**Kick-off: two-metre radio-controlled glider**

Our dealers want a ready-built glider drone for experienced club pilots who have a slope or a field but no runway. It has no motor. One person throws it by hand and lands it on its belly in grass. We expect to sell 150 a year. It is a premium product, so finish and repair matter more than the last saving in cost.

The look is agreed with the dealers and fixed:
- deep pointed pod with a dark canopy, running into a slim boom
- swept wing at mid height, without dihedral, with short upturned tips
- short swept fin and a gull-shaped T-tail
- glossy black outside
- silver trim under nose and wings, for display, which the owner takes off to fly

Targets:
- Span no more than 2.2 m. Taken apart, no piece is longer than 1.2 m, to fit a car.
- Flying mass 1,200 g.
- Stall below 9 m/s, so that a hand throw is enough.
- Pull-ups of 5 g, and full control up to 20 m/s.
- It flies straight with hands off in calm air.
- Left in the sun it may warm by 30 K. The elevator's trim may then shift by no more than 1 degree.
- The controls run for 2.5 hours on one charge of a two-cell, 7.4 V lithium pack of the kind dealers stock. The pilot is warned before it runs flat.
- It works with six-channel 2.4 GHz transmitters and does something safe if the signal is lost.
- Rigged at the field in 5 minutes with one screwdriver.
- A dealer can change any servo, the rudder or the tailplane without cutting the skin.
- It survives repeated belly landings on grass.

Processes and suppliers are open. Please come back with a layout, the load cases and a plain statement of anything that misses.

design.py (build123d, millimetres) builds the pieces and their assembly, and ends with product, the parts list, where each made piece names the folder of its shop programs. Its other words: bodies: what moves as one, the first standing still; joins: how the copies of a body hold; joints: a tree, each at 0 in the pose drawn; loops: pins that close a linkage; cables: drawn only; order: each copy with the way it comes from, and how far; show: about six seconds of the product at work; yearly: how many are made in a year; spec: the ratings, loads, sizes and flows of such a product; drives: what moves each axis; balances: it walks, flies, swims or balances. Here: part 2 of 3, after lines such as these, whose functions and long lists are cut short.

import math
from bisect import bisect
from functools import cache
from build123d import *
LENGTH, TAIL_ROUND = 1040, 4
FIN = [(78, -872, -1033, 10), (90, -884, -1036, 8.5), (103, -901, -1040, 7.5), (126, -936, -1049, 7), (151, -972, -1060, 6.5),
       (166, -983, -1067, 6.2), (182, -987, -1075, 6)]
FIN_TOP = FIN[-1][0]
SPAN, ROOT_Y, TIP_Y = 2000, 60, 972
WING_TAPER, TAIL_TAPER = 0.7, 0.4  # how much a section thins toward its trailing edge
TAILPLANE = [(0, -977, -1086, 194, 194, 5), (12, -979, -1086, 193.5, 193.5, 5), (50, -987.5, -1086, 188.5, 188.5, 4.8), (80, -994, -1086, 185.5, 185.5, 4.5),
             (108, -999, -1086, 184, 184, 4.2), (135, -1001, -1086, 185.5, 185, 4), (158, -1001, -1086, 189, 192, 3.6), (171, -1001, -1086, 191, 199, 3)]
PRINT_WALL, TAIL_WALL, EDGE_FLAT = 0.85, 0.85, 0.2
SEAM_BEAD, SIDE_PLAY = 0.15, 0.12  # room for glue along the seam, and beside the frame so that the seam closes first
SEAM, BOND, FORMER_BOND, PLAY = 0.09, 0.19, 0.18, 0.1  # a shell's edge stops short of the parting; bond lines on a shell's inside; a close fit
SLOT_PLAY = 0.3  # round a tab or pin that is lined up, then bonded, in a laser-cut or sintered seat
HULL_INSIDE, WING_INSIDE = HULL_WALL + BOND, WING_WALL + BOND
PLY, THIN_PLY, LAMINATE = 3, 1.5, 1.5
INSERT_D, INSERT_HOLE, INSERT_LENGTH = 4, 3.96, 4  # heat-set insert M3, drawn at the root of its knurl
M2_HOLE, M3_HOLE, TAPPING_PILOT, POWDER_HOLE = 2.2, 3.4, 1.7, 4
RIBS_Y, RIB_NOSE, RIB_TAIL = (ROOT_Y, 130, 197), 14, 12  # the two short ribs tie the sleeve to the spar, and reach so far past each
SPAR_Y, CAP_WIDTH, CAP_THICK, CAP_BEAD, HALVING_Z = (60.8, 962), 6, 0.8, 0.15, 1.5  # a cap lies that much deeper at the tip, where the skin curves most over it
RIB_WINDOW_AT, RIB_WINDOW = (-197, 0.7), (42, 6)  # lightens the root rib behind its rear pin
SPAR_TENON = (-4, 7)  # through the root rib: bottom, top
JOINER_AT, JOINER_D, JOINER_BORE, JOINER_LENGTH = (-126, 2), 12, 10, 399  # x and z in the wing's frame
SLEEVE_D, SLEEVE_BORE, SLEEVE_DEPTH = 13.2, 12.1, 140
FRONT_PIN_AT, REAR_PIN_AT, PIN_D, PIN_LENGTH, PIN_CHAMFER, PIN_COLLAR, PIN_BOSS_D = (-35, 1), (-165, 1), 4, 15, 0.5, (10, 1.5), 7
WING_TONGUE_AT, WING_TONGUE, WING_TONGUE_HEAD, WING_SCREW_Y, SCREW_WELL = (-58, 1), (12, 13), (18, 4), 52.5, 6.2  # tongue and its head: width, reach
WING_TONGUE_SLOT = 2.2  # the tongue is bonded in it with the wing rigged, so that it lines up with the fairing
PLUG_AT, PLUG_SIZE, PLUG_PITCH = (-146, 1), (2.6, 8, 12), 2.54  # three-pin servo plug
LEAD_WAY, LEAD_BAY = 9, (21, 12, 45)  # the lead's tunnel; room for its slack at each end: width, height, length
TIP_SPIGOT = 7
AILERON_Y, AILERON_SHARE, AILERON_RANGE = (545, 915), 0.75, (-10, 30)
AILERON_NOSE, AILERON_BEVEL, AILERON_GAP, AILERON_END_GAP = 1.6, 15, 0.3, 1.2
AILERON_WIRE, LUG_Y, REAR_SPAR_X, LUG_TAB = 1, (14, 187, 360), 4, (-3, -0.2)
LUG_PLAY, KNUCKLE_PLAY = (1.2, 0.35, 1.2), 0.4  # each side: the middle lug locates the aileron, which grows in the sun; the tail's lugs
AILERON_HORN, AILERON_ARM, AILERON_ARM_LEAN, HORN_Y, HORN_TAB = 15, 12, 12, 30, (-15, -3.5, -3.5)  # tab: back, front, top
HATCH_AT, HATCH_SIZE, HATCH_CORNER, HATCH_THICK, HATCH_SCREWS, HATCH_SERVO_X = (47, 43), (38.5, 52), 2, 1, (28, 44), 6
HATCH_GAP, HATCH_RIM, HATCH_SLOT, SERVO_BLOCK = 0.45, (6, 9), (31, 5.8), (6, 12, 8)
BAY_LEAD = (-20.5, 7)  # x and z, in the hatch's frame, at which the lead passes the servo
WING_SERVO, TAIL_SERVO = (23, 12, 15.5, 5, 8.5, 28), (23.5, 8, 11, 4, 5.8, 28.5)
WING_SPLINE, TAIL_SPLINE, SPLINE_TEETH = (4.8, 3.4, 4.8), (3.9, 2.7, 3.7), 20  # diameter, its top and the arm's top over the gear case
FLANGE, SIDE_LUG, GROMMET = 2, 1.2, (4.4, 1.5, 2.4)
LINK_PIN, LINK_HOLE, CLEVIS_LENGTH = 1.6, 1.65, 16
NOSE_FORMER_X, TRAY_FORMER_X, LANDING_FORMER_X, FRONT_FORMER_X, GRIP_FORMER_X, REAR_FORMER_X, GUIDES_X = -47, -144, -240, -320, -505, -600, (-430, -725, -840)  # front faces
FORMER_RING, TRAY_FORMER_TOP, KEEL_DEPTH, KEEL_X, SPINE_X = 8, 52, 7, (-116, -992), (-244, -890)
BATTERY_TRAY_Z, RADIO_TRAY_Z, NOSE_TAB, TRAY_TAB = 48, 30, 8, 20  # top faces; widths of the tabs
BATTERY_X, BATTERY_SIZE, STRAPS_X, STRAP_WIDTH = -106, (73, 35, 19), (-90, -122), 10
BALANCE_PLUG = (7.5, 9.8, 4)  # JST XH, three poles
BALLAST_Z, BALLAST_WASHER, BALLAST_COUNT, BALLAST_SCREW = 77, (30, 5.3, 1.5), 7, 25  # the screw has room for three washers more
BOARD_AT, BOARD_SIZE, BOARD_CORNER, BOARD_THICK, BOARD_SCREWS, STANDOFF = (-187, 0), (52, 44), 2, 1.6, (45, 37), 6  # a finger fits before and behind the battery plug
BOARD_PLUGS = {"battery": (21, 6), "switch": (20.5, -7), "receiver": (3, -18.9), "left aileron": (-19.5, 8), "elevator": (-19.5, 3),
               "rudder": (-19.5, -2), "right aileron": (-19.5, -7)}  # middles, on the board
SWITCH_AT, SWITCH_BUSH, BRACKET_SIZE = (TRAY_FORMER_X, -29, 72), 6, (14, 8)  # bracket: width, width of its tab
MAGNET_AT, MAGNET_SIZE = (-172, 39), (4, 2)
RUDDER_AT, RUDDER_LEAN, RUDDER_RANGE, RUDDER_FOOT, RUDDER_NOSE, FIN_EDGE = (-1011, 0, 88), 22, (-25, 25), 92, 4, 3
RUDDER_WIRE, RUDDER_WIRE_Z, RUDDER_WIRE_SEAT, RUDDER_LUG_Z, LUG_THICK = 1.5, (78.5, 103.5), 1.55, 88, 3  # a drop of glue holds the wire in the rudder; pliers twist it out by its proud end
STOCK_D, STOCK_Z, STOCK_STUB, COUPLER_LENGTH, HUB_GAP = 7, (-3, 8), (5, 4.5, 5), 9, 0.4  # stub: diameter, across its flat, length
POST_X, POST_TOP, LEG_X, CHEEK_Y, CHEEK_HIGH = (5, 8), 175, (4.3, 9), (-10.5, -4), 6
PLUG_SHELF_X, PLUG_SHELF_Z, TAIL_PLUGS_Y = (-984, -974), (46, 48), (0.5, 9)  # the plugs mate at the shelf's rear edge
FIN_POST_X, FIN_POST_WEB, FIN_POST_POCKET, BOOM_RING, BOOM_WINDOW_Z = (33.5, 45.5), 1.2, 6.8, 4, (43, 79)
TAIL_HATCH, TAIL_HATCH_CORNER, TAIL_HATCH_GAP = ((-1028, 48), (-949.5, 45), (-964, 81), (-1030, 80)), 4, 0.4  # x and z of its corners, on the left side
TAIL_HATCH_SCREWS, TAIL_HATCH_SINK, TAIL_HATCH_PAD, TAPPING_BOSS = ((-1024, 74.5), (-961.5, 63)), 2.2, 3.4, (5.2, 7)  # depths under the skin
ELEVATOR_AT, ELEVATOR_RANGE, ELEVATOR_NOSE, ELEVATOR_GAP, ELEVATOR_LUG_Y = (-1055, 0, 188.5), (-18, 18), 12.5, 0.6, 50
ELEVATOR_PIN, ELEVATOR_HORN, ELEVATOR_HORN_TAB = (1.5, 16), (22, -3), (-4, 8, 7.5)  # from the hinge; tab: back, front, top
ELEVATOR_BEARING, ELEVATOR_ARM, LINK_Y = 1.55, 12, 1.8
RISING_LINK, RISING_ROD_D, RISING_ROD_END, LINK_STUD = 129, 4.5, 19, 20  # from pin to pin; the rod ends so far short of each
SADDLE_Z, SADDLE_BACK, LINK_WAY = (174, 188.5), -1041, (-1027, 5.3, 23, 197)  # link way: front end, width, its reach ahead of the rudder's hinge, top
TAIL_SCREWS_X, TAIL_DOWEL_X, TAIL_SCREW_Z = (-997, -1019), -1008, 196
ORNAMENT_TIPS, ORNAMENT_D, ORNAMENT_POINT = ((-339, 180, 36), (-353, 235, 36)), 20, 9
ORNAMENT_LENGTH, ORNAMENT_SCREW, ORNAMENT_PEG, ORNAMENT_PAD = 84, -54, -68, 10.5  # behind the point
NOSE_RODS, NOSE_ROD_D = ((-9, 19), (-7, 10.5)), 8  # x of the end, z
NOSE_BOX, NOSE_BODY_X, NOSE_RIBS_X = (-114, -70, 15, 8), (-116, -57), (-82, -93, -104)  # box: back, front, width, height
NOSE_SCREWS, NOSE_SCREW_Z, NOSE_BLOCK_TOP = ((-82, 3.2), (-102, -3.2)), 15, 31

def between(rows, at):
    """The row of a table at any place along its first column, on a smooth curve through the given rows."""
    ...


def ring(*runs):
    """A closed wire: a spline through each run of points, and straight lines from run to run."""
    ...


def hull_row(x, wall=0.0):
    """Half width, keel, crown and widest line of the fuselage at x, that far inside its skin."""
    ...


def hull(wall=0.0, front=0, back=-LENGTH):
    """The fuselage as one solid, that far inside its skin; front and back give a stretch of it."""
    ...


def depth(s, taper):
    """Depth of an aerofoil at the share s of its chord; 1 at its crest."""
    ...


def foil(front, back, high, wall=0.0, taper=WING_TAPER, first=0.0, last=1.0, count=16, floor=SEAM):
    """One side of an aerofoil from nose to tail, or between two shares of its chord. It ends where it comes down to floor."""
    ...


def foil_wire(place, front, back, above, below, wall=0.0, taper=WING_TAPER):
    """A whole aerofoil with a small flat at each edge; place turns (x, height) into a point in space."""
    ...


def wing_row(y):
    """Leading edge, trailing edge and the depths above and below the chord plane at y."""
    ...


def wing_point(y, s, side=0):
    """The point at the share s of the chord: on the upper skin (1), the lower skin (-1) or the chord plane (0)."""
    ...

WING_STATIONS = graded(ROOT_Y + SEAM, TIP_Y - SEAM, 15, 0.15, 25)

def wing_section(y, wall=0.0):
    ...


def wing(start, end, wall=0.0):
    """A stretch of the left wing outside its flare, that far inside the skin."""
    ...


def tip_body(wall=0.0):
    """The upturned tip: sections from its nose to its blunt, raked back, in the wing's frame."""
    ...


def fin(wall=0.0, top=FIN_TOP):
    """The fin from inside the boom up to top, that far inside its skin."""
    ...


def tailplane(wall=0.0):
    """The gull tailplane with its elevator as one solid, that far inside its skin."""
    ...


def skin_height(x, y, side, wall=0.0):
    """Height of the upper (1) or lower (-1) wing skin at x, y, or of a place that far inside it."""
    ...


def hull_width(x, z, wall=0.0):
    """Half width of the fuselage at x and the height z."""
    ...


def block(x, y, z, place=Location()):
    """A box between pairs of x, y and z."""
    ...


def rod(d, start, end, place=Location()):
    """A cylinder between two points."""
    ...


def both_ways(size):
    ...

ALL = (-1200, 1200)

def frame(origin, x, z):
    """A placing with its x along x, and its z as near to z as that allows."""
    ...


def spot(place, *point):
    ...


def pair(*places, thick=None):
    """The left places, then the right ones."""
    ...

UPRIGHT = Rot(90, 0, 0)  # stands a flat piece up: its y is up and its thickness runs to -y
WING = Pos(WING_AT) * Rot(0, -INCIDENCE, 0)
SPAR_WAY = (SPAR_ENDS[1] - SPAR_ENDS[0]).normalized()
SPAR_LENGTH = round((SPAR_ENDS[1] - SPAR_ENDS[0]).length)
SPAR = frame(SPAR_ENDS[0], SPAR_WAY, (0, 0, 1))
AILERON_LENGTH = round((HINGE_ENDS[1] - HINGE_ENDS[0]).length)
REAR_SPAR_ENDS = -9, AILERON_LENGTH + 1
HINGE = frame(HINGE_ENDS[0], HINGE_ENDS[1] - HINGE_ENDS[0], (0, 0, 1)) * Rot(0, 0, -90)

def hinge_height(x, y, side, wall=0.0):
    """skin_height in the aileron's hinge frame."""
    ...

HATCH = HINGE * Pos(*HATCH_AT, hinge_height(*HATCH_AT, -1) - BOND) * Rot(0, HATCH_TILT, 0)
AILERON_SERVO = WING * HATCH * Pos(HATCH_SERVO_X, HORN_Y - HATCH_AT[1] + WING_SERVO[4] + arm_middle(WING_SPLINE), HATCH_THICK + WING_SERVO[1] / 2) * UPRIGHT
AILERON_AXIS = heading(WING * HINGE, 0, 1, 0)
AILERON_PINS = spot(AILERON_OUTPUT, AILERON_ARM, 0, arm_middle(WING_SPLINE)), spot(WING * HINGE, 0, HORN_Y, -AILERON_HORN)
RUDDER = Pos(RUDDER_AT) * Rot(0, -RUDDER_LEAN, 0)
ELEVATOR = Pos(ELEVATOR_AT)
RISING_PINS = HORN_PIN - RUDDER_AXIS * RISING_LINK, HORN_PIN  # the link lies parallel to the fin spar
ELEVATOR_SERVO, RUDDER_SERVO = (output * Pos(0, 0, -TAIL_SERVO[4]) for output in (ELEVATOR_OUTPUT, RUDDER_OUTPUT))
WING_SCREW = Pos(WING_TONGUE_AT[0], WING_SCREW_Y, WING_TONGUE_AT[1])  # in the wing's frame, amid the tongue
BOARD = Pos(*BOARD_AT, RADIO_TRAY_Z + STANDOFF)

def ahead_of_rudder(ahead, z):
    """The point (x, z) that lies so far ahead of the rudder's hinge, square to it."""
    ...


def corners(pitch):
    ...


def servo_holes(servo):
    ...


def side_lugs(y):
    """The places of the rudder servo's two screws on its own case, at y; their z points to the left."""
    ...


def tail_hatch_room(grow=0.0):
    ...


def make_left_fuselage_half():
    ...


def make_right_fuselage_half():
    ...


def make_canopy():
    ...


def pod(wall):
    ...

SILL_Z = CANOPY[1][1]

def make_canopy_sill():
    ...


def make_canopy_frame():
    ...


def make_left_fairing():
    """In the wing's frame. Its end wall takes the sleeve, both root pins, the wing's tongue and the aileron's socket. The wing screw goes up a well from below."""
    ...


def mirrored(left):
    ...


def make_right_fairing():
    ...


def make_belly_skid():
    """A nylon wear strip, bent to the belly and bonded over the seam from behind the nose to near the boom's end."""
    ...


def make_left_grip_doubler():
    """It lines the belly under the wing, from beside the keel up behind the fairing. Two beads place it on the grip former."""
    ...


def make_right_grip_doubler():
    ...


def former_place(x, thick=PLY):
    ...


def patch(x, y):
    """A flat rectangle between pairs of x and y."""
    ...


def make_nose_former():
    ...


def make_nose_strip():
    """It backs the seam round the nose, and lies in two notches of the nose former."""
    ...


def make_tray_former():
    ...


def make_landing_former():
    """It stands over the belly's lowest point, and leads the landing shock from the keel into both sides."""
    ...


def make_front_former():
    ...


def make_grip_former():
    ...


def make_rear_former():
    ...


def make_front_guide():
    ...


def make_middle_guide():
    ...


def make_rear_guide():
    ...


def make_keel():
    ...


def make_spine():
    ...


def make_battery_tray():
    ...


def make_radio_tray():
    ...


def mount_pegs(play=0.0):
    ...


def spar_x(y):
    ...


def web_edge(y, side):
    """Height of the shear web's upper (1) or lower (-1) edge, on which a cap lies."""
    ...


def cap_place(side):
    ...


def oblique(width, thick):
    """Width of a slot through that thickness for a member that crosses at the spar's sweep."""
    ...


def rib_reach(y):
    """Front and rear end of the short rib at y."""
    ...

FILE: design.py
def rib(number):
    """The root rib takes the web's tenon in a closed mortise; the short ribs are halved into the web, under its upper cap."""
    y = RIBS_Y[number - 1]
    front, back, above, below = wing_row(y + PLY)
    first, last = (0.025, 0.96) if number == 1 else ((front - x) / (front - back) for x in rib_reach(y))
    top, bottom = (foil(front, back, high, WING_INSIDE, first=first, last=last) for high in (above, below))
    with BuildPart() as plate:
        with BuildSketch():
            add(Face(ring(top, [(x, -h) for x, h in bottom[::-1]])))
            with Locations((spar_x(y + PLY / 2), 0)):
                for side in (1, -1):
                    add(patch(both_ways(oblique(CAP_WIDTH, PLY)), (web_edge(y + PLY, side), side * 20)), mode=Mode.SUBTRACT)
                add(patch(both_ways(oblique(THIN_PLY, PLY)), (SPAR_TENON[0] - PLAY, SPAR_TENON[1] + PLAY) if number == 1 else (-20, HALVING_Z)), mode=Mode.SUBTRACT)
            with Locations(JOINER_AT):
                Circle((SLEEVE_D + SLOT_PLAY) / 2, mode=Mode.SUBTRACT)
            if number == 1:
                with Locations(FRONT_PIN_AT, REAR_PIN_AT):
                    Circle((PIN_D + SLOT_PLAY) / 2, mode=Mode.SUBTRACT)
                with Locations(WING_TONGUE_AT):
                    Rectangle(WING_TONGUE[0] + SLOT_PLAY, WING_TONGUE_SLOT, mode=Mode.SUBTRACT)
                with Locations(PLUG_AT):
                    RectangleRounded(*LEAD_BAY[:2], 4, mode=Mode.SUBTRACT)
                with Locations(RIB_WINDOW_AT):
                    SlotOverall(*RIB_WINDOW, mode=Mode.SUBTRACT)
        extrude(amount=PLY, dir=(0, 0, 1))
    return plate.part


def make_root_rib():
    return rib(1)


def make_rib_2():
    return rib(2)


def make_rib_3():
    return rib(3)


def make_shear_web():
    """x runs along the spar from its root end."""
    run = lambda y: (y - SPAR_Y[0]) / SPAR_WAY.Y
    notch = oblique(PLY, THIN_PLY) / 2
    with BuildPart() as web:
        with BuildSketch():
            Polygon(*((run(SPAR_Y[end]), web_edge(SPAR_Y[end], side)) for end, side in ((0, -1), (1, -1), (1, 1), (0, 1))), align=None)
            root, *short = (run(y + PLY / 2) for y in RIBS_Y)
            add(patch((-1, root + notch), ALL), mode=Mode.SUBTRACT)
            add(patch((run(ROOT_Y + SLOT_PLAY), root + notch + 1), SPAR_TENON))
            add([patch((x - notch, x + notch), (HALVING_Z, 20)) for x in short], mode=Mode.SUBTRACT)
            for y in range(330, 920, 30):  # lightened where the shear is small
                high, low = (web_edge(y, side) for side in (1, -1))
                with Locations((run(y), (high + low) / 2)):
                    SlotOverall(15, high - low - 6, mode=Mode.SUBTRACT)
        extrude(amount=THIN_PLY)
    return web.part


BAY_MOUTH = HATCH * Pos(BAY_LEAD[0], -(HATCH_SIZE[1] + HATCH_RIM[1]) / 2, BAY_LEAD[1])
LEAD_ENDS = Vector(PLUG_AT[0], ROOT_Y + LEAD_BAY[2], PLUG_AT[1]) + Vector(-LEAD_BAY[0] / 2 + LEAD_WAY / 2 + 1, -5, 0), spot(BAY_MOUTH, 4, 5 - LEAD_BAY[2], 0)


@cache
def wing_cores():
    """The rigid foam behind (0) and ahead of (1) the spar. Bonded all over with epoxy, it carries both skins, backs their seams, and places what is let into it."""
    reach, inboard, spar = (-20, SPAR_LENGTH + 20), ROOT_Y + PLY + PLAY, lambda y, z: block(reach, y, z, SPAR)
    along = lambda at, d, y: rod(d, (at[0], ROOT_Y, at[1]), (at[0], y, at[1]))
    with BuildPart() as core:
        add(Solid.make_loft([wing_section(y, WING_INSIDE) for y in WING_STATIONS]))
        add(block(ALL, (inboard, SPAR_Y[1]), ALL), mode=Mode.INTERSECT)
        add(spar(both_ways(THIN_PLY + 2 * PLAY), both_ways(60)), mode=Mode.SUBTRACT)
        add([block(reach, both_ways(CAP_WIDTH + 2 * PLAY), (-side * (CAP_THICK / 2 + PLAY), side * 5), cap_place(side)) for side in (1, -1)], mode=Mode.SUBTRACT)
        add([block((rib_reach(y)[0] + SLOT_PLAY, rib_reach(y)[1] - SLOT_PLAY), (y - PLAY, y + PLY + PLAY + THIN_PLY * (y == RIBS_Y[-1])), ALL) for y in RIBS_Y[1:]], mode=Mode.SUBTRACT)
        add([along(JOINER_AT, SLEEVE_D + SLOT_PLAY, RIBS_Y[-1] + 1), *(along(at, PIN_COLLAR[0] + 2, inboard + PIN_COLLAR[1] + 0.5) for at in (FRONT_PIN_AT, REAR_PIN_AT))], mode=Mode.SUBTRACT)
        add(block(both_ways(WING_TONGUE_HEAD[0] + 3), (0, inboard + WING_TONGUE_HEAD[1] + 0.5 - WING_SCREW_Y), both_ways(LAMINATE + 1), WING_SCREW), mode=Mode.SUBTRACT)
        add(block(both_ways(LEAD_BAY[0]), (ROOT_Y, ROOT_Y + LEAD_BAY[2]), both_ways(LEAD_BAY[1]), Pos(PLUG_AT[0], 0, PLUG_AT[1])), mode=Mode.SUBTRACT)
        add([rod(LEAD_WAY, *LEAD_ENDS), block((-5, LEAD_BAY[0] - 5), (-LEAD_BAY[2], 3), both_ways(LEAD_WAY + 1), BAY_MOUTH)], mode=Mode.SUBTRACT)
        add(block((HATCH_AT[0] - (HATCH_SIZE[0] + HATCH_RIM[0]) / 2 - 1.5, 75), [HATCH_AT[1] + y for y in both_ways(HATCH_SIZE[1] + HATCH_RIM[1] + 1)], ALL, HINGE)
            & spar((0, 200), both_ways(60)), mode=Mode.SUBTRACT)
        add([block((-80, REAR_SPAR_X), (-AILERON_END_GAP - PLAY, AILERON_LENGTH + AILERON_END_GAP + PLAY), ALL, HINGE),
             block((REAR_SPAR_X - PLAY, REAR_SPAR_X + THIN_PLY + PLAY), (REAR_SPAR_ENDS[0] - PLAY, AILERON_LENGTH + AILERON_END_GAP + PLAY), ALL, HINGE),
             *(block((REAR_SPAR_X, REAR_SPAR_X + 4), (y - LAMINATE, y + LAMINATE), ALL, HINGE) for y in LUG_Y)], mode=Mode.SUBTRACT)
        add(mount_pegs(SLOT_PLAY), mode=Mode.SUBTRACT)
    return core.part.solids().sort_by(Axis.X)


def make_wing_tongue():
    """Its hole is the origin and y points outboard. The head bears on the root rib's inside."""
    (wide, reach), rib_face = WING_TONGUE, ROOT_Y + PLY - WING_SCREW_Y
    with BuildPart() as tongue:
        with BuildSketch() as outline:
            add([patch(both_ways(wide), (ROOT_Y - reach - WING_SCREW_Y, rib_face)), patch(both_ways(WING_TONGUE_HEAD[0]), (rib_face, rib_face + WING_TONGUE_HEAD[1]))])
            chamfer(outline.vertices().group_by(Axis.Y)[0], 2)
            Circle(M3_HOLE / 2, mode=Mode.SUBTRACT)
        extrude(amount=LAMINATE, dir=(0, 0, 1))
    return tongue.part


def make_rear_spar():
    """x runs along the aileron's hinge."""
    with BuildPart() as spar:
        with BuildSketch():
            Polygon(*((REAR_SPAR_ENDS[end], hinge_height(REAR_SPAR_X, REAR_SPAR_ENDS[end], side, WING_INSIDE)) for end, side in ((0, -1), (1, -1), (1, 1), (0, 1))), align=None)
            with Locations([(y, sum(LUG_TAB) / 2) for y in LUG_Y]):
                Rectangle(LAMINATE + SLOT_PLAY, LUG_TAB[1] - LUG_TAB[0] + SLOT_PLAY, mode=Mode.SUBTRACT)
        extrude(amount=THIN_PLY)
    return spar.part


def make_sleeve_stop():
    with BuildPart() as stop:
        Cylinder(SLEEVE_D / 2 + 2, THIN_PLY, align=(Align.CENTER, Align.CENTER, Align.MIN))
    return stop.part


def make_root_pin():
    """z = 0 is the collar's face on the root rib; the pin points to -z."""
    with BuildPart() as pin:
        Cylinder(PIN_COLLAR[0] / 2, PIN_COLLAR[1], align=(Align.CENTER, Align.CENTER, Align.MIN))
        Cylinder(PIN_D / 2, PIN_LENGTH, align=(Align.CENTER, Align.CENTER, Align.MAX))
        chamfer(pin.edges().filter_by(GeomType.CIRCLE).sort_by(Axis.Z)[0], PIN_CHAMFER)
    return pin.part


@cache
def make_left_tip():
    with BuildPart() as tip:
        add(tip_body())
        add(tip_body(PRINT_WALL + 0.05), mode=Mode.SUBTRACT)
        front, back = wing_row(TIP_Y)[:2]
        reach = (front - 6, back + 18)
        add(wing(TIP_Y - TIP_SPIGOT, TIP_Y, WING_INSIDE) & block(reach, ALL, ALL))
        add(wing(TIP_Y - TIP_SPIGOT - 1, TIP_Y + 2, WING_INSIDE + 1) & block((reach[0] - 4, reach[1] + 4), ALL, ALL), mode=Mode.SUBTRACT)
    return tip.part


def make_right_tip():
    return mirrored(make_left_tip())


def aileron_body(wall=0.0):
    """The wing behind the hinge, with a small round nose at the top and a bevel below it for the down throw."""
    wires, bevel = [], math.radians(AILERON_BEVEL)
    for y in (AILERON_Y[0] - 15, AILERON_Y[1] + 15):
        front, back, above, below = wing_row(y)
        x, _, z = wing_point(y, AILERON_SHARE, 1) - Vector(0, 0, AILERON_NOSE)
        r = AILERON_NOSE - wall
        foot = x + r / math.cos(bevel) - (z - skin_height(x, y, -1, wall)) * math.tan(bevel)
        top = [(u, y, h) for u, h in foil(front, back, above, wall, first=AILERON_SHARE + 0.001, count=7)]
        bottom = [(u, y, -h) for u, h in foil(front, back, below, wall, first=(front - foot) / (front - back), count=7)]
        nose = [(x + r * math.cos(a), y, z + r * math.sin(a)) for a in (-bevel + (math.pi / 2 + bevel) * k / 4 for k in range(4))]
        wires.append(ring(top, bottom[::-1], nose + top[:1]))
    return Solid.make_loft(wires, True)


@cache
def make_left_aileron():
    back, front, top = HORN_TAB
    solid = [block((-3.6, 3), (y - 5, y + 5), ALL, HINGE) for y in LUG_Y] + [block((back - 1.5, front + 1.5), (HORN_Y - 2.5, HORN_Y + 2.5), ALL, HINGE)]
    room = (aileron_body(PRINT_WALL) & block(ALL, (1, AILERON_LENGTH - 1), ALL, HINGE)).cut(*solid)
    with BuildPart() as aileron:
        add(aileron_body())
        add(block(ALL, (0, AILERON_LENGTH), ALL, HINGE), mode=Mode.INTERSECT)
        add(room, mode=Mode.SUBTRACT)
        add([block((-2.3, 3), (y - LAMINATE / 2 - play, y + LAMINATE / 2 + play), ALL, HINGE) for y, play in zip(LUG_Y, LUG_PLAY)], mode=Mode.SUBTRACT)
        add(rod(AILERON_WIRE + 0.25, (0, -1, 0), (0, AILERON_LENGTH + 1, 0), HINGE), mode=Mode.SUBTRACT)
        add(block((back - SLOT_PLAY / 2, front + SLOT_PLAY / 2), [HORN_Y + y for y in both_ways(LAMINATE + SLOT_PLAY)], (-20, top), HINGE), mode=Mode.SUBTRACT)
        for y in (0, AILERON_LENGTH):
            z = (hinge_height(-6, y, 1) + hinge_height(-6, y, -1)) / 2
            add(rod(POWDER_HOLE, (-6, y - 2, z), (-6, y + 2, z), HINGE), mode=Mode.SUBTRACT)
    return aileron.part


def make_right_aileron():
    return mirrored(make_left_aileron())


def make_hinge_lug():
    low, high = LUG_TAB
    with BuildPart() as lug:
        with BuildSketch():
            Circle(1.5)
            Polygon((-0.8, -1.2), (REAR_SPAR_X - 1.5, low - 0.8), (REAR_SPAR_X, low - 0.8), (REAR_SPAR_X, low), (REAR_SPAR_X + 3.5, low), (REAR_SPAR_X + 3.5, high),
                    (REAR_SPAR_X, high), (REAR_SPAR_X, high + 0.7), (1, high + 0.7), align=None)
            Circle((AILERON_WIRE + 0.05) / 2, mode=Mode.SUBTRACT)
        extrude(amount=LAMINATE)
    return lug.part


def make_aileron_horn():
    back, front, top = HORN_TAB
    with BuildPart() as horn:
        with BuildSketch():
            Polygon((back, top), (back, top - 5), (-1.2, -AILERON_HORN - 2.1), (1.7, -AILERON_HORN + 1.7), (front, top - 6), (front, top), align=None)
            with Locations((0, -AILERON_HORN)):
                Circle(2.5)
                Circle(LINK_HOLE / 2, mode=Mode.SUBTRACT)
        extrude(amount=LAMINATE)
    return horn.part


def servo_posts():
    """The places of the aileron servo's two screws, in the hatch's frame; the servo's body lies toward their +x and its flange on z = 0."""
    return [(WING * HATCH).inverse() * AILERON_SERVO * Pos(x, 0, 0) * Rot(0, 0, turn) for x, turn in zip(servo_holes(WING_SERVO), (0, 180))]


@cache
def make_left_servo_hatch():
    """In its own frame: a cover with two posts for the servo."""
    near = (WING_SERVO[5] - WING_SERVO[0]) / 2 - SLOT_PLAY / 2
    with BuildPart() as hatch:
        with BuildSketch():
            RectangleRounded(*HATCH_SIZE, HATCH_CORNER)
            with Locations(corners(HATCH_SCREWS)):
                Circle(1.25, mode=Mode.SUBTRACT)
            with Locations((0.5, HORN_Y - HATCH_AT[1])):
                RectangleRounded(*HATCH_SLOT, 2, mode=Mode.SUBTRACT)
        extrude(amount=HATCH_THICK)
        for post in servo_posts():
            add(block((near - SERVO_BLOCK[0], near), both_ways(SERVO_BLOCK[1] + 1), (-SERVO_BLOCK[2], 0), post) & block(ALL, ALL, (0, HATCH_THICK + SERVO_BLOCK[1] - 2)))
            add(rod(TAPPING_PILOT, (0, 0, 0), (0, 0, -SERVO_BLOCK[2]), post), mode=Mode.SUBTRACT)
    return hatch.part


def make_right_servo_hatch():
    return mirrored(make_left_servo_hatch())


@cache
def make_left_hatch_frame():
    """In the hatch's frame: a rim that is bonded inside the lower skin, two ledges, and four bosses that rise to a roof under the upper skin."""
    long, wide = HATCH_SIZE
    inside = lambda depth: HATCH.inverse() * wing(AILERON_Y[0] - 10, AILERON_Y[0] + 2 * HATCH_AT[1] + 10, WING_INSIDE + depth)
    outline = both_ways(long + HATCH_RIM[0]), both_ways(wide + HATCH_RIM[1])
    with BuildPart() as rim:
        add([block(*outline, (0, 2.6)), block(*outline, (10, 30)) - inside(PRINT_WALL)])
        with Locations([(x, y, HATCH_THICK) for x, y in corners(HATCH_SCREWS)]):
            Cylinder(TAPPING_BOSS[0] / 2, 25, align=(Align.CENTER, Align.CENTER, Align.MIN))
        add(inside(0), mode=Mode.INTERSECT)
        with BuildSketch():
            RectangleRounded(long + 0.5, wide + 0.5, HATCH_CORNER)
        extrude(amount=HATCH_THICK, mode=Mode.SUBTRACT)
        with BuildSketch(Plane.XY.offset(HATCH_THICK)):
            RectangleRounded(long + 0.5, wide + 0.5, HATCH_CORNER)
        extrude(amount=1.6)
        with Locations([(x, y, HATCH_THICK) for x, y in corners(HATCH_SCREWS)]):
            Cylinder(TAPPING_PILOT / 2, TAPPING_BOSS[1], align=(Align.CENTER, Align.CENTER, Align.MIN), mode=Mode.SUBTRACT)
        add(block(both_ways(long - 1.5), both_ways(HATCH_SCREWS[1] - 6), (0, 8)), mode=Mode.SUBTRACT)
        add(block((0, SPAR_LENGTH), both_ways(CAP_WIDTH + 2 * SLOT_PLAY), both_ways(60), HATCH.inverse() * SPAR), mode=Mode.SUBTRACT)
    return rim.part


def make_right_hatch_frame():
    return mirrored(make_left_hatch_frame())


# ---------------------------------------------------------------- tail


def fin_top_face(z):
    """The fin's top section, moved to the height z."""
    front, back, half = FIN[-1][1:]
    return Face(foil_wire(lambda x, h: (x, h, z), front, back, half, half, 0, TAIL_TAPER))


def link_way():
    """Room for the elevator's horn and link."""
    front, wide, ahead, top = LINK_WAY
    y = [LINK_Y + d for d in both_ways(wide)]
    return [block((front, ELEVATOR_AT[0]), y, (SADDLE_Z[0], top)), block((0, ahead), y, (60, 120), RUDDER) & block(ALL, ALL, (0, SADDLE_Z[1]))]


def boom(wall):
    return hull(wall, -925, TAIL_ROUND / 2 - LENGTH)


def keel_notch(x):
    return block(ALL, both_ways(PLY + SLOT_PLAY), (0, hull_row(x, HULL_INSIDE + SEAM_BEAD)[1] + KEEL_DEPTH))


def tail_hatch_seat(k, under=TAIL_HATCH_PAD):
    """The place of one of the tail hatch's screws, that far under the skin; its z points outward."""
    x, z = TAIL_HATCH_SCREWS[k]
    return Pos(x, hull_width(x, z) - under, z) * Rot(-90, 0, 0)


def make_tail_hatch():
    with BuildPart() as hatch:
        add(boom(0))
        add(tail_hatch_room(-TAIL_HATCH_GAP), mode=Mode.INTERSECT)
        add(boom(TAIL_WALL).cut(*(rod(7, (0, 0, 0), (0, 0, 5), tail_hatch_seat(k)) for k in (0, 1))), mode=Mode.SUBTRACT)
        for k in (0, 1):
            add([rod(4.8, (0, 0, 0), (0, 0, 5), tail_hatch_seat(k, TAIL_HATCH_SINK)), rod(2.6, (0, 0, 0), (0, 0, 5), tail_hatch_seat(k))], mode=Mode.SUBTRACT)
    return hatch.part


def make_fin_spar():
    """The rudder's post with its hinge lug. Its leg stands on the keel; a cheek carries the rudder servo, and a shelf both servos' plugs."""
    seat, lugs = tail_hatch_seat(0), [RUDDER_SERVO * lug for lug in side_lugs(CHEEK_Y[1])]
    with BuildPart() as spar:
        add(block(LEG_X, (CHEEK_Y[0], -CHEEK_Y[1]), (-10, 2), RUDDER))
        add(block(LEG_X, CHEEK_Y, (-70, 0), RUDDER))
        add(block(LEG_X, both_ways(30), (-70, 0), RUDDER) & block(ALL, ALL, (0, PLUG_SHELF_Z[1])))
        add(block((PLUG_SHELF_X[0] - 2, PLUG_SHELF_X[1]), (CHEEK_Y[1] - 2, TAIL_PLUGS_Y[1] + PLUG_SIZE[1] / 2), PLUG_SHELF_Z))
        add(block((-CHEEK_HIGH / 2, TAIL_SERVO[5]), both_ways(CHEEK_HIGH), (CHEEK_Y[0] - CHEEK_Y[1], 0), lugs[0]))
        add(rod(TAPPING_BOSS[0], (0, 0, 0), (0, 0, -seat.position.Y + CHEEK_Y[1] - 1), seat))
        with BuildSketch(Plane.XZ.offset(-CHEEK_Y[1])):  # a rib bonds the cheek's end and the hatch's boss to the right side
            SlotArc(Edge.make_line(tuple(lugs[0].position)[::2], TAIL_HATCH_SCREWS[0]), CHEEK_HIGH - 0.4)
        extrude(amount=20)
        add(boom(HULL_INSIDE), mode=Mode.INTERSECT)
        add(block(POST_X, both_ways(24), (-8, 120), RUDDER) & fin(HULL_INSIDE + SIDE_PLAY, POST_TOP))
        add(keel_notch(KEEL_X[1]), mode=Mode.SUBTRACT)
        add([rod(TAPPING_PILOT, (0, 0, 0), (0, 0, -TAPPING_BOSS[1]), place) for place in (seat, *lugs)], mode=Mode.SUBTRACT)
        with BuildSketch(Plane(RUDDER * Pos(0, 0, RUDDER_LUG_Z))):
            SlotArc(Edge.make_line((0, 0), (POST_X[0], 0)), 5)
            Circle((RUDDER_WIRE + SLOT_PLAY) / 2, mode=Mode.SUBTRACT)
        extrude(amount=LUG_THICK / 2, both=True)
    return spar.part


def rudder_body(wall, foot, top):
    wires, lean = [], math.radians(RUDDER_LEAN)
    for k in range(6):
        z = foot + (top - foot) * k / 5
        front, back, _ = between(FIN, z)
        x = ahead_of_rudder(0, z)[0]
        share, r = (front - x + 0.3) / (front - back), RUDDER_NOSE - wall
        side = foil(front, back, RUDDER_NOSE / depth(share, TAIL_TAPER), wall, TAIL_TAPER, first=share, count=7)
        left, right = [(u, h, z) for u, h in side], [(u, -h, z) for u, h in side[::-1]]
        nose = [(x + r * math.cos(a) / math.cos(lean), r * math.sin(a), z) for a in (math.radians(v) for v in (-60, -30, 0, 30, 60))]
        wires.append(ring(left, right, right[-1:] + nose + left[:1]))
    return Solid.make_loft(wires)


def stock_stub(grow=0.0):
    """The end of the rudder's stock, with its flat to the front; z = 0 is the stock's shoulder."""
    d, flat, length = STOCK_STUB
    return rod(d + grow, (0, 0, 0), (0, 0, -length - grow)) & block((-d, flat - (d - grow) / 2), ALL, ALL)


def make_rudder():
    """With its wire drawn and its servo lowered, it tips aside off the lug and lifts out."""
    solid = [block((-4.5, 6), ALL, (RUDDER_WIRE_Z[0] - 1.5, 120), RUDDER), block((-5.5, 6), ALL, (-5, STOCK_Z[1] + 4), RUDDER)]
    with BuildPart() as rudder:
        add(rudder_body(0, RUDDER_FOOT, FIN_TOP))
        add(rudder_body(TAIL_WALL, RUDDER_FOOT + 1, FIN_TOP - 1).cut(*solid), mode=Mode.SUBTRACT)
        add([rod(STOCK_D, (0, 0, STOCK_Z[0]), (0, 0, STOCK_Z[1]), RUDDER), RUDDER * Pos(0, 0, STOCK_Z[0]) * stock_stub(-PLAY)])
        add(block((-3.2, 6), ALL, [RUDDER_LUG_Z + d for d in both_ways(LUG_THICK + 2 * KNUCKLE_PLAY)], RUDDER), mode=Mode.SUBTRACT)
        add([rod(RUDDER_WIRE_SEAT, (0, 0, RUDDER_LUG_Z), (0, 0, 120), RUDDER), rod(RUDDER_WIRE + SLOT_PLAY, (0, 0, RUDDER_WIRE_Z[0]), (0, 0, RUDDER_LUG_Z), RUDDER)], mode=Mode.SUBTRACT)
        add(rod(POWDER_HOLE, (-9, 0, 92), (-9, 0, 115), RUDDER), mode=Mode.SUBTRACT)
    return rudder.part


def make_tail_saddle():
    """The tailplane's seat. A post of I section leads its loads down the fin into a ring in the boom, where two brackets carry the elevator servo."""
    (foot, top), middle, seat = SADDLE_Z, sum(FIN_POST_X) / 2, tail_hatch_seat(1)
    inside, (x, z), ring_x = fin(HULL_INSIDE + SIDE_PLAY, FIN_TOP + 1), TAIL_HATCH_SCREWS[1], (FIN_POST_X[1] - BOOM_RING, FIN_POST_X[1])
    screws, near = [ELEVATOR_SERVO * Pos(at, 0, 0) for at in servo_holes(TAIL_SERVO)], (TAIL_SERVO[5] - TAIL_SERVO[0]) / 2 - SLOT_PLAY / 2
    brackets = [block((way * near, way * (near - TAPPING_BOSS[0])), (-TAPPING_BOSS[0] / 2, 20), (-20, 0), screw) for screw, way in zip(screws, (1, -1))]
    window = boom(HULL_INSIDE + BOOM_RING) & block(ALL, ALL, BOOM_WINDOW_Z)
    window -= block(ALL, (seat.position.Y - TAPPING_BOSS[1], ALL[1]), (z - 4, z + 4))
    with BuildPart() as saddle:
        add(block(FIN_POST_X, both_ways(24), (-40, 120), RUDDER) & block(ALL, ALL, (BOOM_WINDOW_Z[1] + 3, foot)))
        add(inside, mode=Mode.INTERSECT)
        add([block((middle + way * FIN_POST_WEB / 2, middle + way * 10), both_ways(FIN_POST_POCKET), (-40, 70), RUDDER) for way in (1, -1)], mode=Mode.SUBTRACT)
        add((block(ring_x, both_ways(60), (-100, 10), RUDDER) & boom(HULL_INSIDE)) - window)
        add([bracket & block((0, ring_x[1] - 1), ALL, ALL, RUDDER) & boom(HULL_INSIDE + PLAY) for bracket in brackets])
        add([rod(TAPPING_PILOT, (0, 0, 0), (0, 0, -TAPPING_BOSS[1]), screw) for screw in screws], mode=Mode.SUBTRACT)
        add(keel_notch(ahead_of_rudder(ring_x[0], BOOM_WINDOW_Z[0])[0]), mode=Mode.SUBTRACT)
        with BuildSketch(Plane(seat.position, x_dir=(1, 0, 0), z_dir=(0, -1, 0))):
            SlotArc(Edge.make_line((0, 0), (ahead_of_rudder(ring_x[0] + 1, z)[0] - x, 0)), TAPPING_BOSS[0])
            Circle(TAPPING_PILOT / 2, mode=Mode.SUBTRACT)
        extrude(amount=TAPPING_BOSS[1])
        add(inside & block((0, LINK_WAY[0] + 2), ALL, (foot, top)))
        extrude(fin_top_face(FIN_TOP + BOND), top - FIN_TOP - BOND, dir=(0, 0, 1))
        add([block((SADDLE_BACK, ALL[0]), ALL, ALL), *link_way()], mode=Mode.SUBTRACT)
        add([rod(INSERT_HOLE, (x, 0, top - INSERT_LENGTH - 2), (x, 0, top)) for x in TAIL_SCREWS_X], mode=Mode.SUBTRACT)
        add(rod(3 + SLOT_PLAY, (TAIL_DOWEL_X, 0, top - 5), (TAIL_DOWEL_X, 0, top)), mode=Mode.SUBTRACT)
    return saddle.part

def elevator_room(radius):
    """All that lies behind the elevator's round nose of that radius."""
    with BuildPart() as room:
        with BuildSketch(Plane.XZ):
            with Locations(ELEVATOR_AT[::2]):
                Circle(radius)
                Rectangle(60, 2 * radius + 10, align=(Align.MAX, Align.CENTER))
        extrude(amount=200, both=True)
    return room.part


def make_tailplane():
    cove, top = ELEVATOR_NOSE + ELEVATOR_GAP, SADDLE_Z[1]
    solid = [block((TAIL_SCREWS_X[0] + 4.5, TAIL_SCREWS_X[1] - 4.5), both_ways(9), ALL)]
    solid += [block((ALL[0], 0), (y - 0.45, y + 0.45), ALL) & block((TAIL_DOWEL_X - 4, ELEVATOR_AT[0]), ALL, ALL) for y in both_ways(2 * ELEVATOR_LUG_Y)]
    with BuildPart() as plane:
        add(tailplane())
        add(Solid.extrude(fin_top_face(top), (0, 0, 4.5)) & block((0, SADDLE_BACK), ALL, ALL))
        add(elevator_room(cove), mode=Mode.SUBTRACT)
        add(tailplane(TAIL_WALL).cut(elevator_room(cove + TAIL_WALL), *solid), mode=Mode.SUBTRACT)
        add(link_way()[0], mode=Mode.SUBTRACT)
        for y in both_ways(2 * ELEVATOR_LUG_Y):
            with BuildSketch(Plane.XZ.offset(y)):
                with Locations(ELEVATOR_AT[::2]):
                    SlotArc(Edge.make_line((0, 0), (cove + 1, 0)), 5)
                    Circle(ELEVATOR_BEARING / 2, mode=Mode.SUBTRACT)
            extrude(amount=LUG_THICK / 2, both=True)
        for x in TAIL_SCREWS_X:
            add([rod(M3_HOLE, (x, 0, top), (x, 0, TAIL_SCREW_Z)), rod(6.2, (x, 0, TAIL_SCREW_Z), (x, 0, TAIL_SCREW_Z + 10))], mode=Mode.SUBTRACT)
        add(rod(3 + SLOT_PLAY, (TAIL_DOWEL_X, 0, top), (TAIL_DOWEL_X, 0, top + 4)), mode=Mode.SUBTRACT)
        for y in both_ways(2 * TAILPLANE[4][0]):
            add(rod(POWDER_HOLE, (TAIL_SCREWS_X[1], y, 170), (TAIL_SCREWS_X[1], y, TAILPLANE[4][3])), mode=Mode.SUBTRACT)
    return plane.part


def make_elevator():
    """Its pins go in from the middle, where the wave lifts it clear of the hinge line."""
    back, front, top = ELEVATOR_HORN_TAB
    lugs = both_ways(2 * ELEVATOR_LUG_Y)
    solid = [block((-4.2, 20), (y - 3.2, y + 3.2), ALL, ELEVATOR) for y in lugs] + [block((back - 1.5, 20), [LINK_Y + y for y in both_ways(4.5)], ALL, ELEVATOR)]
    solid += [rod(ELEVATOR_PIN[0] + 2, (0, y - 9, 0), (0, y + 9, 0), ELEVATOR) for y in lugs]
    with BuildPart() as elevator:
        add(tailplane())
        add(elevator_room(ELEVATOR_NOSE), mode=Mode.INTERSECT)
        add((tailplane(TAIL_WALL) & elevator_room(ELEVATOR_NOSE - TAIL_WALL)).cut(*solid), mode=Mode.SUBTRACT)
        add([block((-3, 20), [y + d for d in both_ways(LUG_THICK + 2 * KNUCKLE_PLAY)], ALL, ELEVATOR) for y in lugs], mode=Mode.SUBTRACT)
        add(rod(ELEVATOR_PIN[0] + 0.25, (0, lugs[0] - 10, 0), (0, lugs[1] + 10, 0), ELEVATOR), mode=Mode.SUBTRACT)
        add(block((back - SLOT_PLAY / 2, 20), [LINK_Y + y for y in both_ways(LAMINATE + SLOT_PLAY)], (-5, top), ELEVATOR), mode=Mode.SUBTRACT)
        for y in both_ways(2 * TAILPLANE[4][0]):
            add(rod(POWDER_HOLE, (ELEVATOR_AT[0], y, 170), (ELEVATOR_AT[0], y, TAILPLANE[4][3])), mode=Mode.SUBTRACT)
    return elevator.part


def make_elevator_horn():
    back, front, top = ELEVATOR_HORN_TAB
    x, z = ELEVATOR_HORN
    with BuildPart() as horn:
        with BuildSketch():
            Polygon((back, top), (back, 1.5), (front + 3, -1.5), (x - 0.8, z - 2.3), (x + 1.5, z + 1.9), (front + 3, top - 3.5), (front, top), align=None)
            with Locations((x, z)):
                Circle(2.5)
                Circle(LINK_HOLE / 2, mode=Mode.SUBTRACT)
        extrude(amount=LAMINATE)
    return horn.part


RISING_ROD = RISING_LINK - 2 * RISING_ROD_END
STUD_START = CLEVIS_LENGTH - 6  # from a clevis's pin


def make_rising_rod():
    """Nylon like the saddle's post, so that both grow alike in the sun. A stud is bonded into each end."""
    with BuildPart() as bar:
        Cylinder(RISING_ROD_D / 2, RISING_ROD, align=(Align.CENTER, Align.CENTER, Align.MIN))
        add([rod(2 + SLOT_PLAY, (0, 0, z), (0, 0, z + way * (STUD_START + LINK_STUD - RISING_ROD_END))) for z, way in ((0, 1), (RISING_ROD, -1))], mode=Mode.SUBTRACT)
    return bar.part


def tube(d, bore, length):
    """Tube, wire or washer along z from 0."""
    with BuildPart() as piece:
        with BuildSketch():
            Circle(d / 2)
            if bore:
                Circle(bore / 2, mode=Mode.SUBTRACT)
        extrude(amount=length)
    return piece.part


def make_aileron_hinge_wire():
    return tube(AILERON_WIRE, 0, AILERON_LENGTH)


def make_rudder_hinge_wire():
    return tube(RUDDER_WIRE, 0, RUDDER_WIRE_Z[1] - RUDDER_WIRE_Z[0])


# ---------------------------------------------------------------- ornaments


def make_wing_ornament():
    """Its point is the origin. A pad on top takes a peg and a screw, whose head is reached through a well from below."""
    r, middle = ORNAMENT_D / 2, (ORNAMENT_SCREW + ORNAMENT_PEG) / 2
    with BuildPart() as ornament:
        with BuildSketch():
            Polygon((0, 0), (0, 0.3), (-ORNAMENT_POINT, r), (12 - ORNAMENT_LENGTH, r), (-ORNAMENT_LENGTH, r / 2), (-ORNAMENT_LENGTH, r / 2 - PRINT_WALL - 0.1),
                    (12.2 - ORNAMENT_LENGTH, r - PRINT_WALL), (-ORNAMENT_POINT - 0.4, r - PRINT_WALL), (-1.3, 0.3), (-1.3, 0), align=None)
        revolve(axis=Axis.X)
        with BuildSketch(Plane.XY.offset(ORNAMENT_PAD)):
            with Locations((middle, 0)):
                SlotCenterToCenter(ORNAMENT_SCREW - ORNAMENT_PEG, 7)
        extrude(amount=-1.6)
        add(rod(8, (ORNAMENT_SCREW, 0, -r), (ORNAMENT_SCREW, 0, r)) & rod(ORNAMENT_D - PRINT_WALL, (0, 0, 0), (-ORNAMENT_LENGTH, 0, 0)))
        add(rod(3, (ORNAMENT_PEG, 0, r), (ORNAMENT_PEG, 0, ORNAMENT_PAD + 3)))
        add([rod(6.2, (ORNAMENT_SCREW, 0, -r - 1), (ORNAMENT_SCREW, 0, ORNAMENT_PAD - 4)), rod(M3_HOLE, (ORNAMENT_SCREW, 0, 0), (ORNAMENT_SCREW, 0, r + 1))], mode=Mode.SUBTRACT)
    return ornament.part


@cache
def make_left_ornament_mount():
    """Two short pylons on a strap that is bonded under the wing."""
    (x0, y0, z), (x1, y1, _) = ORNAMENT_TIPS
    foot, middle = z + ORNAMENT_PAD, (ORNAMENT_SCREW + ORNAMENT_PEG) / 2
    skin = lambda wall: WING * wing(y0 - 15, y1 + 15, wall)
    with BuildPart() as mount:
        with BuildSketch(Plane.XY.offset(foot)):
            SlotArc(Edge.make_line((x0 + middle, y0), (x1 + middle, y1)), 16)
        extrude(amount=16)
        add(skin(-PLAY - 1.2), mode=Mode.INTERSECT)
        with BuildSketch(Plane.XY.offset(foot)):
            with Locations([(x + middle, y) for x, y, _ in ORNAMENT_TIPS]):
                SlotCenterToCenter(ORNAMENT_SCREW - ORNAMENT_PEG, 8)
        extrude(amount=16)
        add(skin(-PLAY), mode=Mode.SUBTRACT)
        add([WING * peg for peg in mount_pegs()])
        for x, y, _ in ORNAMENT_TIPS:
            add([rod(INSERT_HOLE, (x + ORNAMENT_SCREW, y, foot), (x + ORNAMENT_SCREW, y, foot + INSERT_LENGTH + 2)),
                 rod(3.3, (x + ORNAMENT_PEG, y, foot), (x + ORNAMENT_PEG, y, foot + 4))], mode=Mode.SUBTRACT)
    return mount.part


def make_right_ornament_mount():
    return mirrored(make_left_ornament_mount())


def make_nose_ornament():
    """Two solid rods, a ribbed body and a box under it."""
    back, front, wide, high = NOSE_BOX
    (_, upper), (lower_end, lower) = NOSE_RODS
    with BuildPart() as ornament:
        with BuildSketch(Plane.XZ):
            Polygon((back, high), (back + 1.5, 0), (front - 1.5, 0), (front + 1, high), align=None)
        extrude(amount=wide / 2, both=True)
        with BuildSketch(Plane.XZ):
            Polygon((NOSE_BODY_X[0], high), (front + 1, high), (front + 1, 5), (NOSE_BODY_X[1], 5), (NOSE_BODY_X[1] + 3, high), (NOSE_BODY_X[1], upper + 4),
                    (front, upper + 5), (front - 4, upper + 12), (NOSE_BODY_X[0], upper + 12), align=None)
        extrude(amount=wide / 2 - 2.5, both=True)
        add([block((x - 1.5, x + 1.5), both_ways(wide - 1), (high, upper + 12)) for x in NOSE_RIBS_X])
        add([rod(8.2, (x, y, high), (x, y, upper + 12)) for x, y in NOSE_SCREWS])
        for (end, z), collar in zip(NOSE_RODS, (12, 8)):
            add([rod(NOSE_ROD_D, (NOSE_BODY_X[1] - 3, 0, z), (end - 2, 0, z)), rod(NOSE_ROD_D + 1.4, (NOSE_BODY_X[1] - 3, 0, z), (NOSE_BODY_X[1] + collar, 0, z))])
            add(Solid.make_cone(NOSE_ROD_D / 2, NOSE_ROD_D / 2 - 1.5, 2, Plane((end - 2, 0, z), z_dir=(1, 0, 0))))
        add(rod(2.6, (lower_end - 1, 0, lower + 0.8), (lower_end + 3, 0, lower + 0.8)))
        add(pod(-PLAY), mode=Mode.SUBTRACT)
        for x, y in NOSE_SCREWS:
            add([rod(6.2, (x, y, 0), (x, y, NOSE_SCREW_Z)), rod(M3_HOLE, (x, y, 0), (x, y, NOSE_BLOCK_TOP))], mode=Mode.SUBTRACT)
    return ornament.part


def make_ornament_block():
    """Bonded inside the belly; it holds the inserts for the nose ornament."""
    with BuildPart() as seat:
        with BuildSketch():
            SlotArc(Edge.make_line(*NOSE_SCREWS), 9)
        extrude(amount=NOSE_BLOCK_TOP)
        add(pod(HULL_INSIDE), mode=Mode.INTERSECT)
        for x, y in NOSE_SCREWS:
            add([rod(M3_HOLE, (x, y, 0), (x, y, NOSE_BLOCK_TOP)), rod(INSERT_HOLE, (x, y, NOSE_BLOCK_TOP - INSERT_LENGTH), (x, y, NOSE_BLOCK_TOP))], mode=Mode.SUBTRACT)
    return seat.part


# ---------------------------------------------------------------- bought parts, to their catalogue sizes

UP = (Align.CENTER, Align.CENTER, Align.MIN)
DOWN = (Align.CENTER, Align.CENTER, Align.MAX)


def grommet_at(servo, side):
    return Vector(servo[1] / 2 - servo[0] + 4, side * servo[1] / 2, 4 - servo[2])


def servo_case(servo, spline, lead_side=0, flat=False):
    """The output axis is z, and z = 0 is the underside of the flanges. A flat one has lugs on its -y side in their place. lead_side: the side of its grommet."""
    long, wide, below, above, top, pitch = servo
    middle = (wide - long) / 2
    with BuildPart() as case:
        with BuildSketch(Plane.XY.offset(-below)):
            with Locations((middle, 0)):
                RectangleRounded(long, wide, 1)
        extrude(amount=below + above)
        with BuildSketch(Plane((0, -wide / 2, (above - below) / 2), x_dir=(1, 0, 0), z_dir=(0, 1, 0)) if flat else Plane.XY):
            with Locations((middle, 0)):
                RectangleRounded(pitch + 4.6, wide - 1, 1.5)
            with Locations([(x, 0) for x in servo_holes(servo)]):
                Circle(1.15, mode=Mode.SUBTRACT)
        extrude(amount=SIDE_LUG if flat else FLANGE)
        if lead_side:
            with Locations(grommet_at(servo, lead_side)):
                Box(GROMMET[0], 2 * GROMMET[1], GROMMET[2])
        with BuildSketch(Plane.XY.offset(above)):
            Circle(wide / 2 - 0.3)
            with Locations((-wide / 2, 0)):
                Circle(3)
        extrude(amount=top - above)
        add(rod(spline[0] + 0.05, (0, 0, top - 6), (0, 0, top)), mode=Mode.SUBTRACT)
    return case.part


def teeth(spline, grow=0.0):
    steps = 2 * SPLINE_TEETH
    return Face(Wire.make_polygon([Vector(spline[0] * (0.5 - 0.06 * (k % 2)) + grow, 0).rotate(Axis.Z, 360 * k / steps) for k in range(steps)]))


def servo_shaft(spline):
    """z = 0 is the top of the gear case."""
    with BuildPart() as shaft:
        Cylinder(spline[0] / 2, 5.95, align=DOWN)
        extrude(teeth(spline), spline[1])
        add(rod(2, (0, 0, spline[2] - 6), (0, 0, spline[1])), mode=Mode.SUBTRACT)
    return shaft.part


def servo_arm(spline, reach):
    with BuildPart() as arm:
        with BuildSketch(Plane.XY.offset(spline[2])):
            SlotArc(Edge.make_line((0, 0), (reach, 0)), 4.6)
            with Locations((reach, 0)):
                Circle(LINK_HOLE / 2, mode=Mode.SUBTRACT)
        extrude(amount=-LAMINATE)
        add(rod(spline[0] + 2.2, (0, 0, HUB_GAP), (0, 0, spline[2])))
        extrude(teeth(spline, 0.02), spline[1], mode=Mode.SUBTRACT)
        Hole(M2_HOLE / 2)
    return arm.part


def make_rudder_coupler():
    """z = 0 is the top of the servo's gear case."""
    top = HUB_GAP + COUPLER_LENGTH
    with BuildPart() as coupler:
        add(rod(STOCK_D, (0, 0, HUB_GAP), (0, 0, top)))
        extrude(teeth(TAIL_SPLINE, 0.01), TAIL_SPLINE[1], mode=Mode.SUBTRACT)
        add(Pos(0, 0, top) * stock_stub(), mode=Mode.SUBTRACT)
    return coupler.part


def make_clevis():
    """M2 snap clevis: its pin lies along z at the origin and its rod along x. One leaf carries the pin, and the other springs over it."""
    with BuildPart() as clevis:
        with BuildSketch():
            SlotArc(Edge.make_line((0, 0), (8, 0)), 4)
        extrude(amount=2.1, both=True)
        add(rod(3.8, (8, 0, 0), (CLEVIS_LENGTH, 0, 0)))
        add([block((-3, 7), ALL, both_ways(LAMINATE + 0.2)), rod(2, (9, 0, 0), (CLEVIS_LENGTH, 0, 0))], mode=Mode.SUBTRACT)
        Cylinder(LINK_PIN / 2, 4)
    return clevis.part


def root_connector(male):
    """z = 0 is the mating face; the plug's body lies outboard and its pins enter the socket."""
    wide, high, long = PLUG_SIZE
    with BuildPart() as connector:
        Box(wide, high, long, align=UP if male else DOWN)
        with GridLocations(1, PLUG_PITCH, 1, 3):
            Box(*(0.64 if male else 0.7,) * 2, 5 if male else 6, align=DOWN, mode=Mode.ADD if male else Mode.SUBTRACT)
    return connector.part


def board_plug(size, poles, pitch, beside, height):
    """Its row of contacts lies along x, and z = 0 is the board's top."""
    with BuildPart() as plug:
        with Locations((0, beside, height)):
            Box(*size, align=UP)
        with GridLocations(pitch, 1, poles, 1):
            Box(0.7, 0.7, height + size[2], align=UP, mode=Mode.SUBTRACT)
    return plug.part


def make_board_standoff():
    with BuildPart() as standoff:
        with BuildSketch():
            RegularPolygon(2, 6, major_radius=False)
        extrude(amount=STANDOFF)
        Cylinder(1, PLY + 3, align=DOWN)
        add(rod(2, (0, 0, STANDOFF - 4.5), (0, 0, STANDOFF)), mode=Mode.SUBTRACT)
    return standoff.part


def pack(size, radius):
    with BuildPart() as body:
        Box(*size, align=UP)
        fillet(body.edges().filter_by(Axis.X), radius)
    return body.part


def make_battery():
    """The plug of its balance lead, which only the charger uses, lies on top between the straps."""
    with BuildPart() as battery:
        add(pack(BATTERY_SIZE, 3))
        with Locations((0, -8, BATTERY_SIZE[2])):
            Box(*BALANCE_PLUG, align=UP)
    return battery.part


def make_battery_strap():
    """It lies round the pack and the tray; z = 0 is the tray's top."""
    _, wide, high = BATTERY_SIZE
    with BuildPart() as strap:
        with BuildSketch(Plane.YZ):
            with Locations((0, (high - PLY) / 2)):
                RectangleRounded(wide + 2, high + PLY + 2, 2)
                RectangleRounded(wide, high + PLY, 1, mode=Mode.SUBTRACT)
        extrude(amount=STRAP_WIDTH / 2, both=True)
    return strap.part


def make_power_switch():
    """Miniature toggle; z = 0 is its shoulder."""
    with BuildPart() as switch:
        Box(13, 8, 10, align=DOWN)
        Cylinder(SWITCH_BUSH / 2, 8, align=UP)
        add(Solid.make_cone(1.3, 1.5, 11, Plane((0, 0, 7.5), z_dir=(0.12, 0, 1))))
        add([block((x - 1, x + 1), both_ways(0.8), (-14, -10)) for x in both_ways(9.4)])
    return switch.part


def screw(d, length, head, high):
    """A pan head screw with its recess; it bears on z = 0."""
    with BuildPart() as piece:
        Cylinder(head / 2, high, align=UP)
        fillet(piece.edges().filter_by(GeomType.CIRCLE).sort_by(Axis.Z)[-1], 0.55 * high)
        Cylinder(d / 2, length, align=DOWN)
        with BuildSketch(Plane.XY.offset(high)):
            Rectangle(head / 2, head / 8)
            Rectangle(head / 8, head / 2)
        extrude(amount=-high / 2, mode=Mode.SUBTRACT)
    return piece.part


def nut(d, flats, high, collar=0.0):
    with BuildPart() as piece:
        with BuildSketch():
            RegularPolygon(flats / 2, 6, major_radius=False)
        extrude(amount=high)
        if collar:
            Cylinder(flats / 2 - 0.2, high + collar, align=UP)
        Hole(d / 2)
    return piece.part


# ---------------------------------------------------------------- assembly

FLIP = Rot(180, 0, 0)
RIB_NAMES = ["Root rib", "Rib 2", "Rib 3"]


def rib_places(number):
    return pair(WING * Pos(0, RIBS_Y[number - 1] + PLY, 0) * UPRIGHT, thick=PLY)


def clevis_places(pins, axis):
    return [frame(a, b - a, axis) for a, b in (pins, pins[::-1])]


def on_board(plug, turn):
    return BOARD * Pos(*BOARD_PLUGS[plug], BOARD_THICK) * Rot(0, 0, turn)


def rod_place(ends, length):
    """A rod along z from 0, midway between two points."""
    way = (ends[1] - ends[0]).normalized()
    return Plane((ends[0] + ends[1] - way * length) / 2, z_dir=way).location


AILERON_ROD = 35  # length of M2 rod
AILERON_CLEVISES = pair(*clevis_places(AILERON_PINS, AILERON_AXIS))
RISING_CLEVISES = clevis_places(RISING_PINS, (0, 1, 0))
WING_ORNAMENTS = pair(*(Pos(tip) for tip in ORNAMENT_TIPS))
NOSE_FORMER_BACK = Pos(NOSE_FORMER_X - PLY, 0, BALLAST_Z) * Rot(0, -90, 0)
NOSE_FORMER_FRONT = NOSE_FORMER_BACK * Pos(0, 0, -PLY) * FLIP
ON_THE_SEAM = Pos(0, PLY / 2, 0) * UPRIGHT
BAY_PLUGS = pair(WING * HATCH * frame((-4, 17, HATCH_THICK + PLUG_SIZE[1] / 2), (0, 1, 0), (-1, 0, 0)))  # on edge beside the servo
TAIL_PLUGS = [frame((PLUG_SHELF_X[0], y, PLUG_SHELF_Z[1] + PLUG_SIZE[0] / 2), (0, 0, 1), (1, 0, 0)) for y in TAIL_PLUGS_Y]  # rudder, elevator
TRAY_UNDER = RADIO_TRAY_Z - PLY
RECEIVER_TAPE = 1
AERIALS = frame((FRONT_FORMER_X, -43, 60), (0, 0, 1), (1, 0, 0)), frame((LANDING_FORMER_X - PLY, 0, 38), (0, 1, 0), (-1, 0, 0))  # at right angles

if __name__ == "__main__":
    spar_cap = block((0, SPAR_LENGTH), both_ways(CAP_WIDTH), both_ways(CAP_THICK))
    rear_core, front_core = wing_cores()
    clevis, insert, magnet = make_clevis(), tube(INSERT_D, 3, INSERT_LENGTH), tube(MAGNET_SIZE[0], 0, MAGNET_SIZE[1])
    m2_screw, m2_nut, jam_nut, tapping_screw = screw(2, 5, 4, 1.6), nut(2, 4, 1.6, 0.6), nut(2, 4, 1.6), screw(2.2, 6.5, 4.2, 1.8)
    m3_screw = screw(3, 8, 5.6, 2.4)
    assembly = Compound(children=[
        make_left_fuselage_half(),  # Left fuselage half-1
        make_right_fuselage_half(),  # Right fuselage half-1
        make_canopy(),  # Canopy-1
        make_canopy_frame(),  # Canopy frame-1
        make_canopy_sill(),  # Canopy sill-1
        *[Pos(MAGNET_AT[0], y, z) * magnet for z in (SILL_Z - MAGNET_SIZE[1], SILL_Z) for y in both_ways(2 * MAGNET_AT[1])],  # Magnet
        WING * make_left_fairing(),  # Left fairing-1
        WING * make_right_fairing(),  # Right fairing-1
        make_belly_skid(),  # Belly skid-1
        make_left_grip_doubler(),  # Left grip doubler-1
        make_right_grip_doubler(),  # Right grip doubler-1
        former_place(NOSE_FORMER_X) * make_nose_former(),  # Nose former-1
        former_place(TRAY_FORMER_X) * make_tray_former(),  # Tray former-1
        former_place(LANDING_FORMER_X) * make_landing_former(),  # Landing former-1
        former_place(FRONT_FORMER_X) * make_front_former(),  # Front former-1
        former_place(GRIP_FORMER_X, THIN_PLY) * make_grip_former(),  # Grip former-1
        former_place(REAR_FORMER_X) * make_rear_former(),  # Rear former-1
        former_place(GUIDES_X[0], THIN_PLY) * make_front_guide(),  # Front guide-1
        former_place(GUIDES_X[1], THIN_PLY) * make_middle_guide(),  # Middle guide-1
        former_place(GUIDES_X[2], THIN_PLY) * make_rear_guide(),  # Rear guide-1
        ON_THE_SEAM * make_keel(),  # Keel-1
        ON_THE_SEAM * make_spine(),  # Spine-1
        ON_THE_SEAM * make_nose_strip(),  # Nose strip-1
        Pos(0, 0, BATTERY_TRAY_Z - PLY) * make_battery_tray(),  # Battery tray-1
        Pos(0, 0, TRAY_UNDER) * make_radio_tray(),  # Radio tray-1
        *[NOSE_FORMER_BACK * Pos(0, 0, k * BALLAST_WASHER[2]) * tube(*BALLAST_WASHER) for k in range(BALLAST_COUNT)],  # Ballast washer
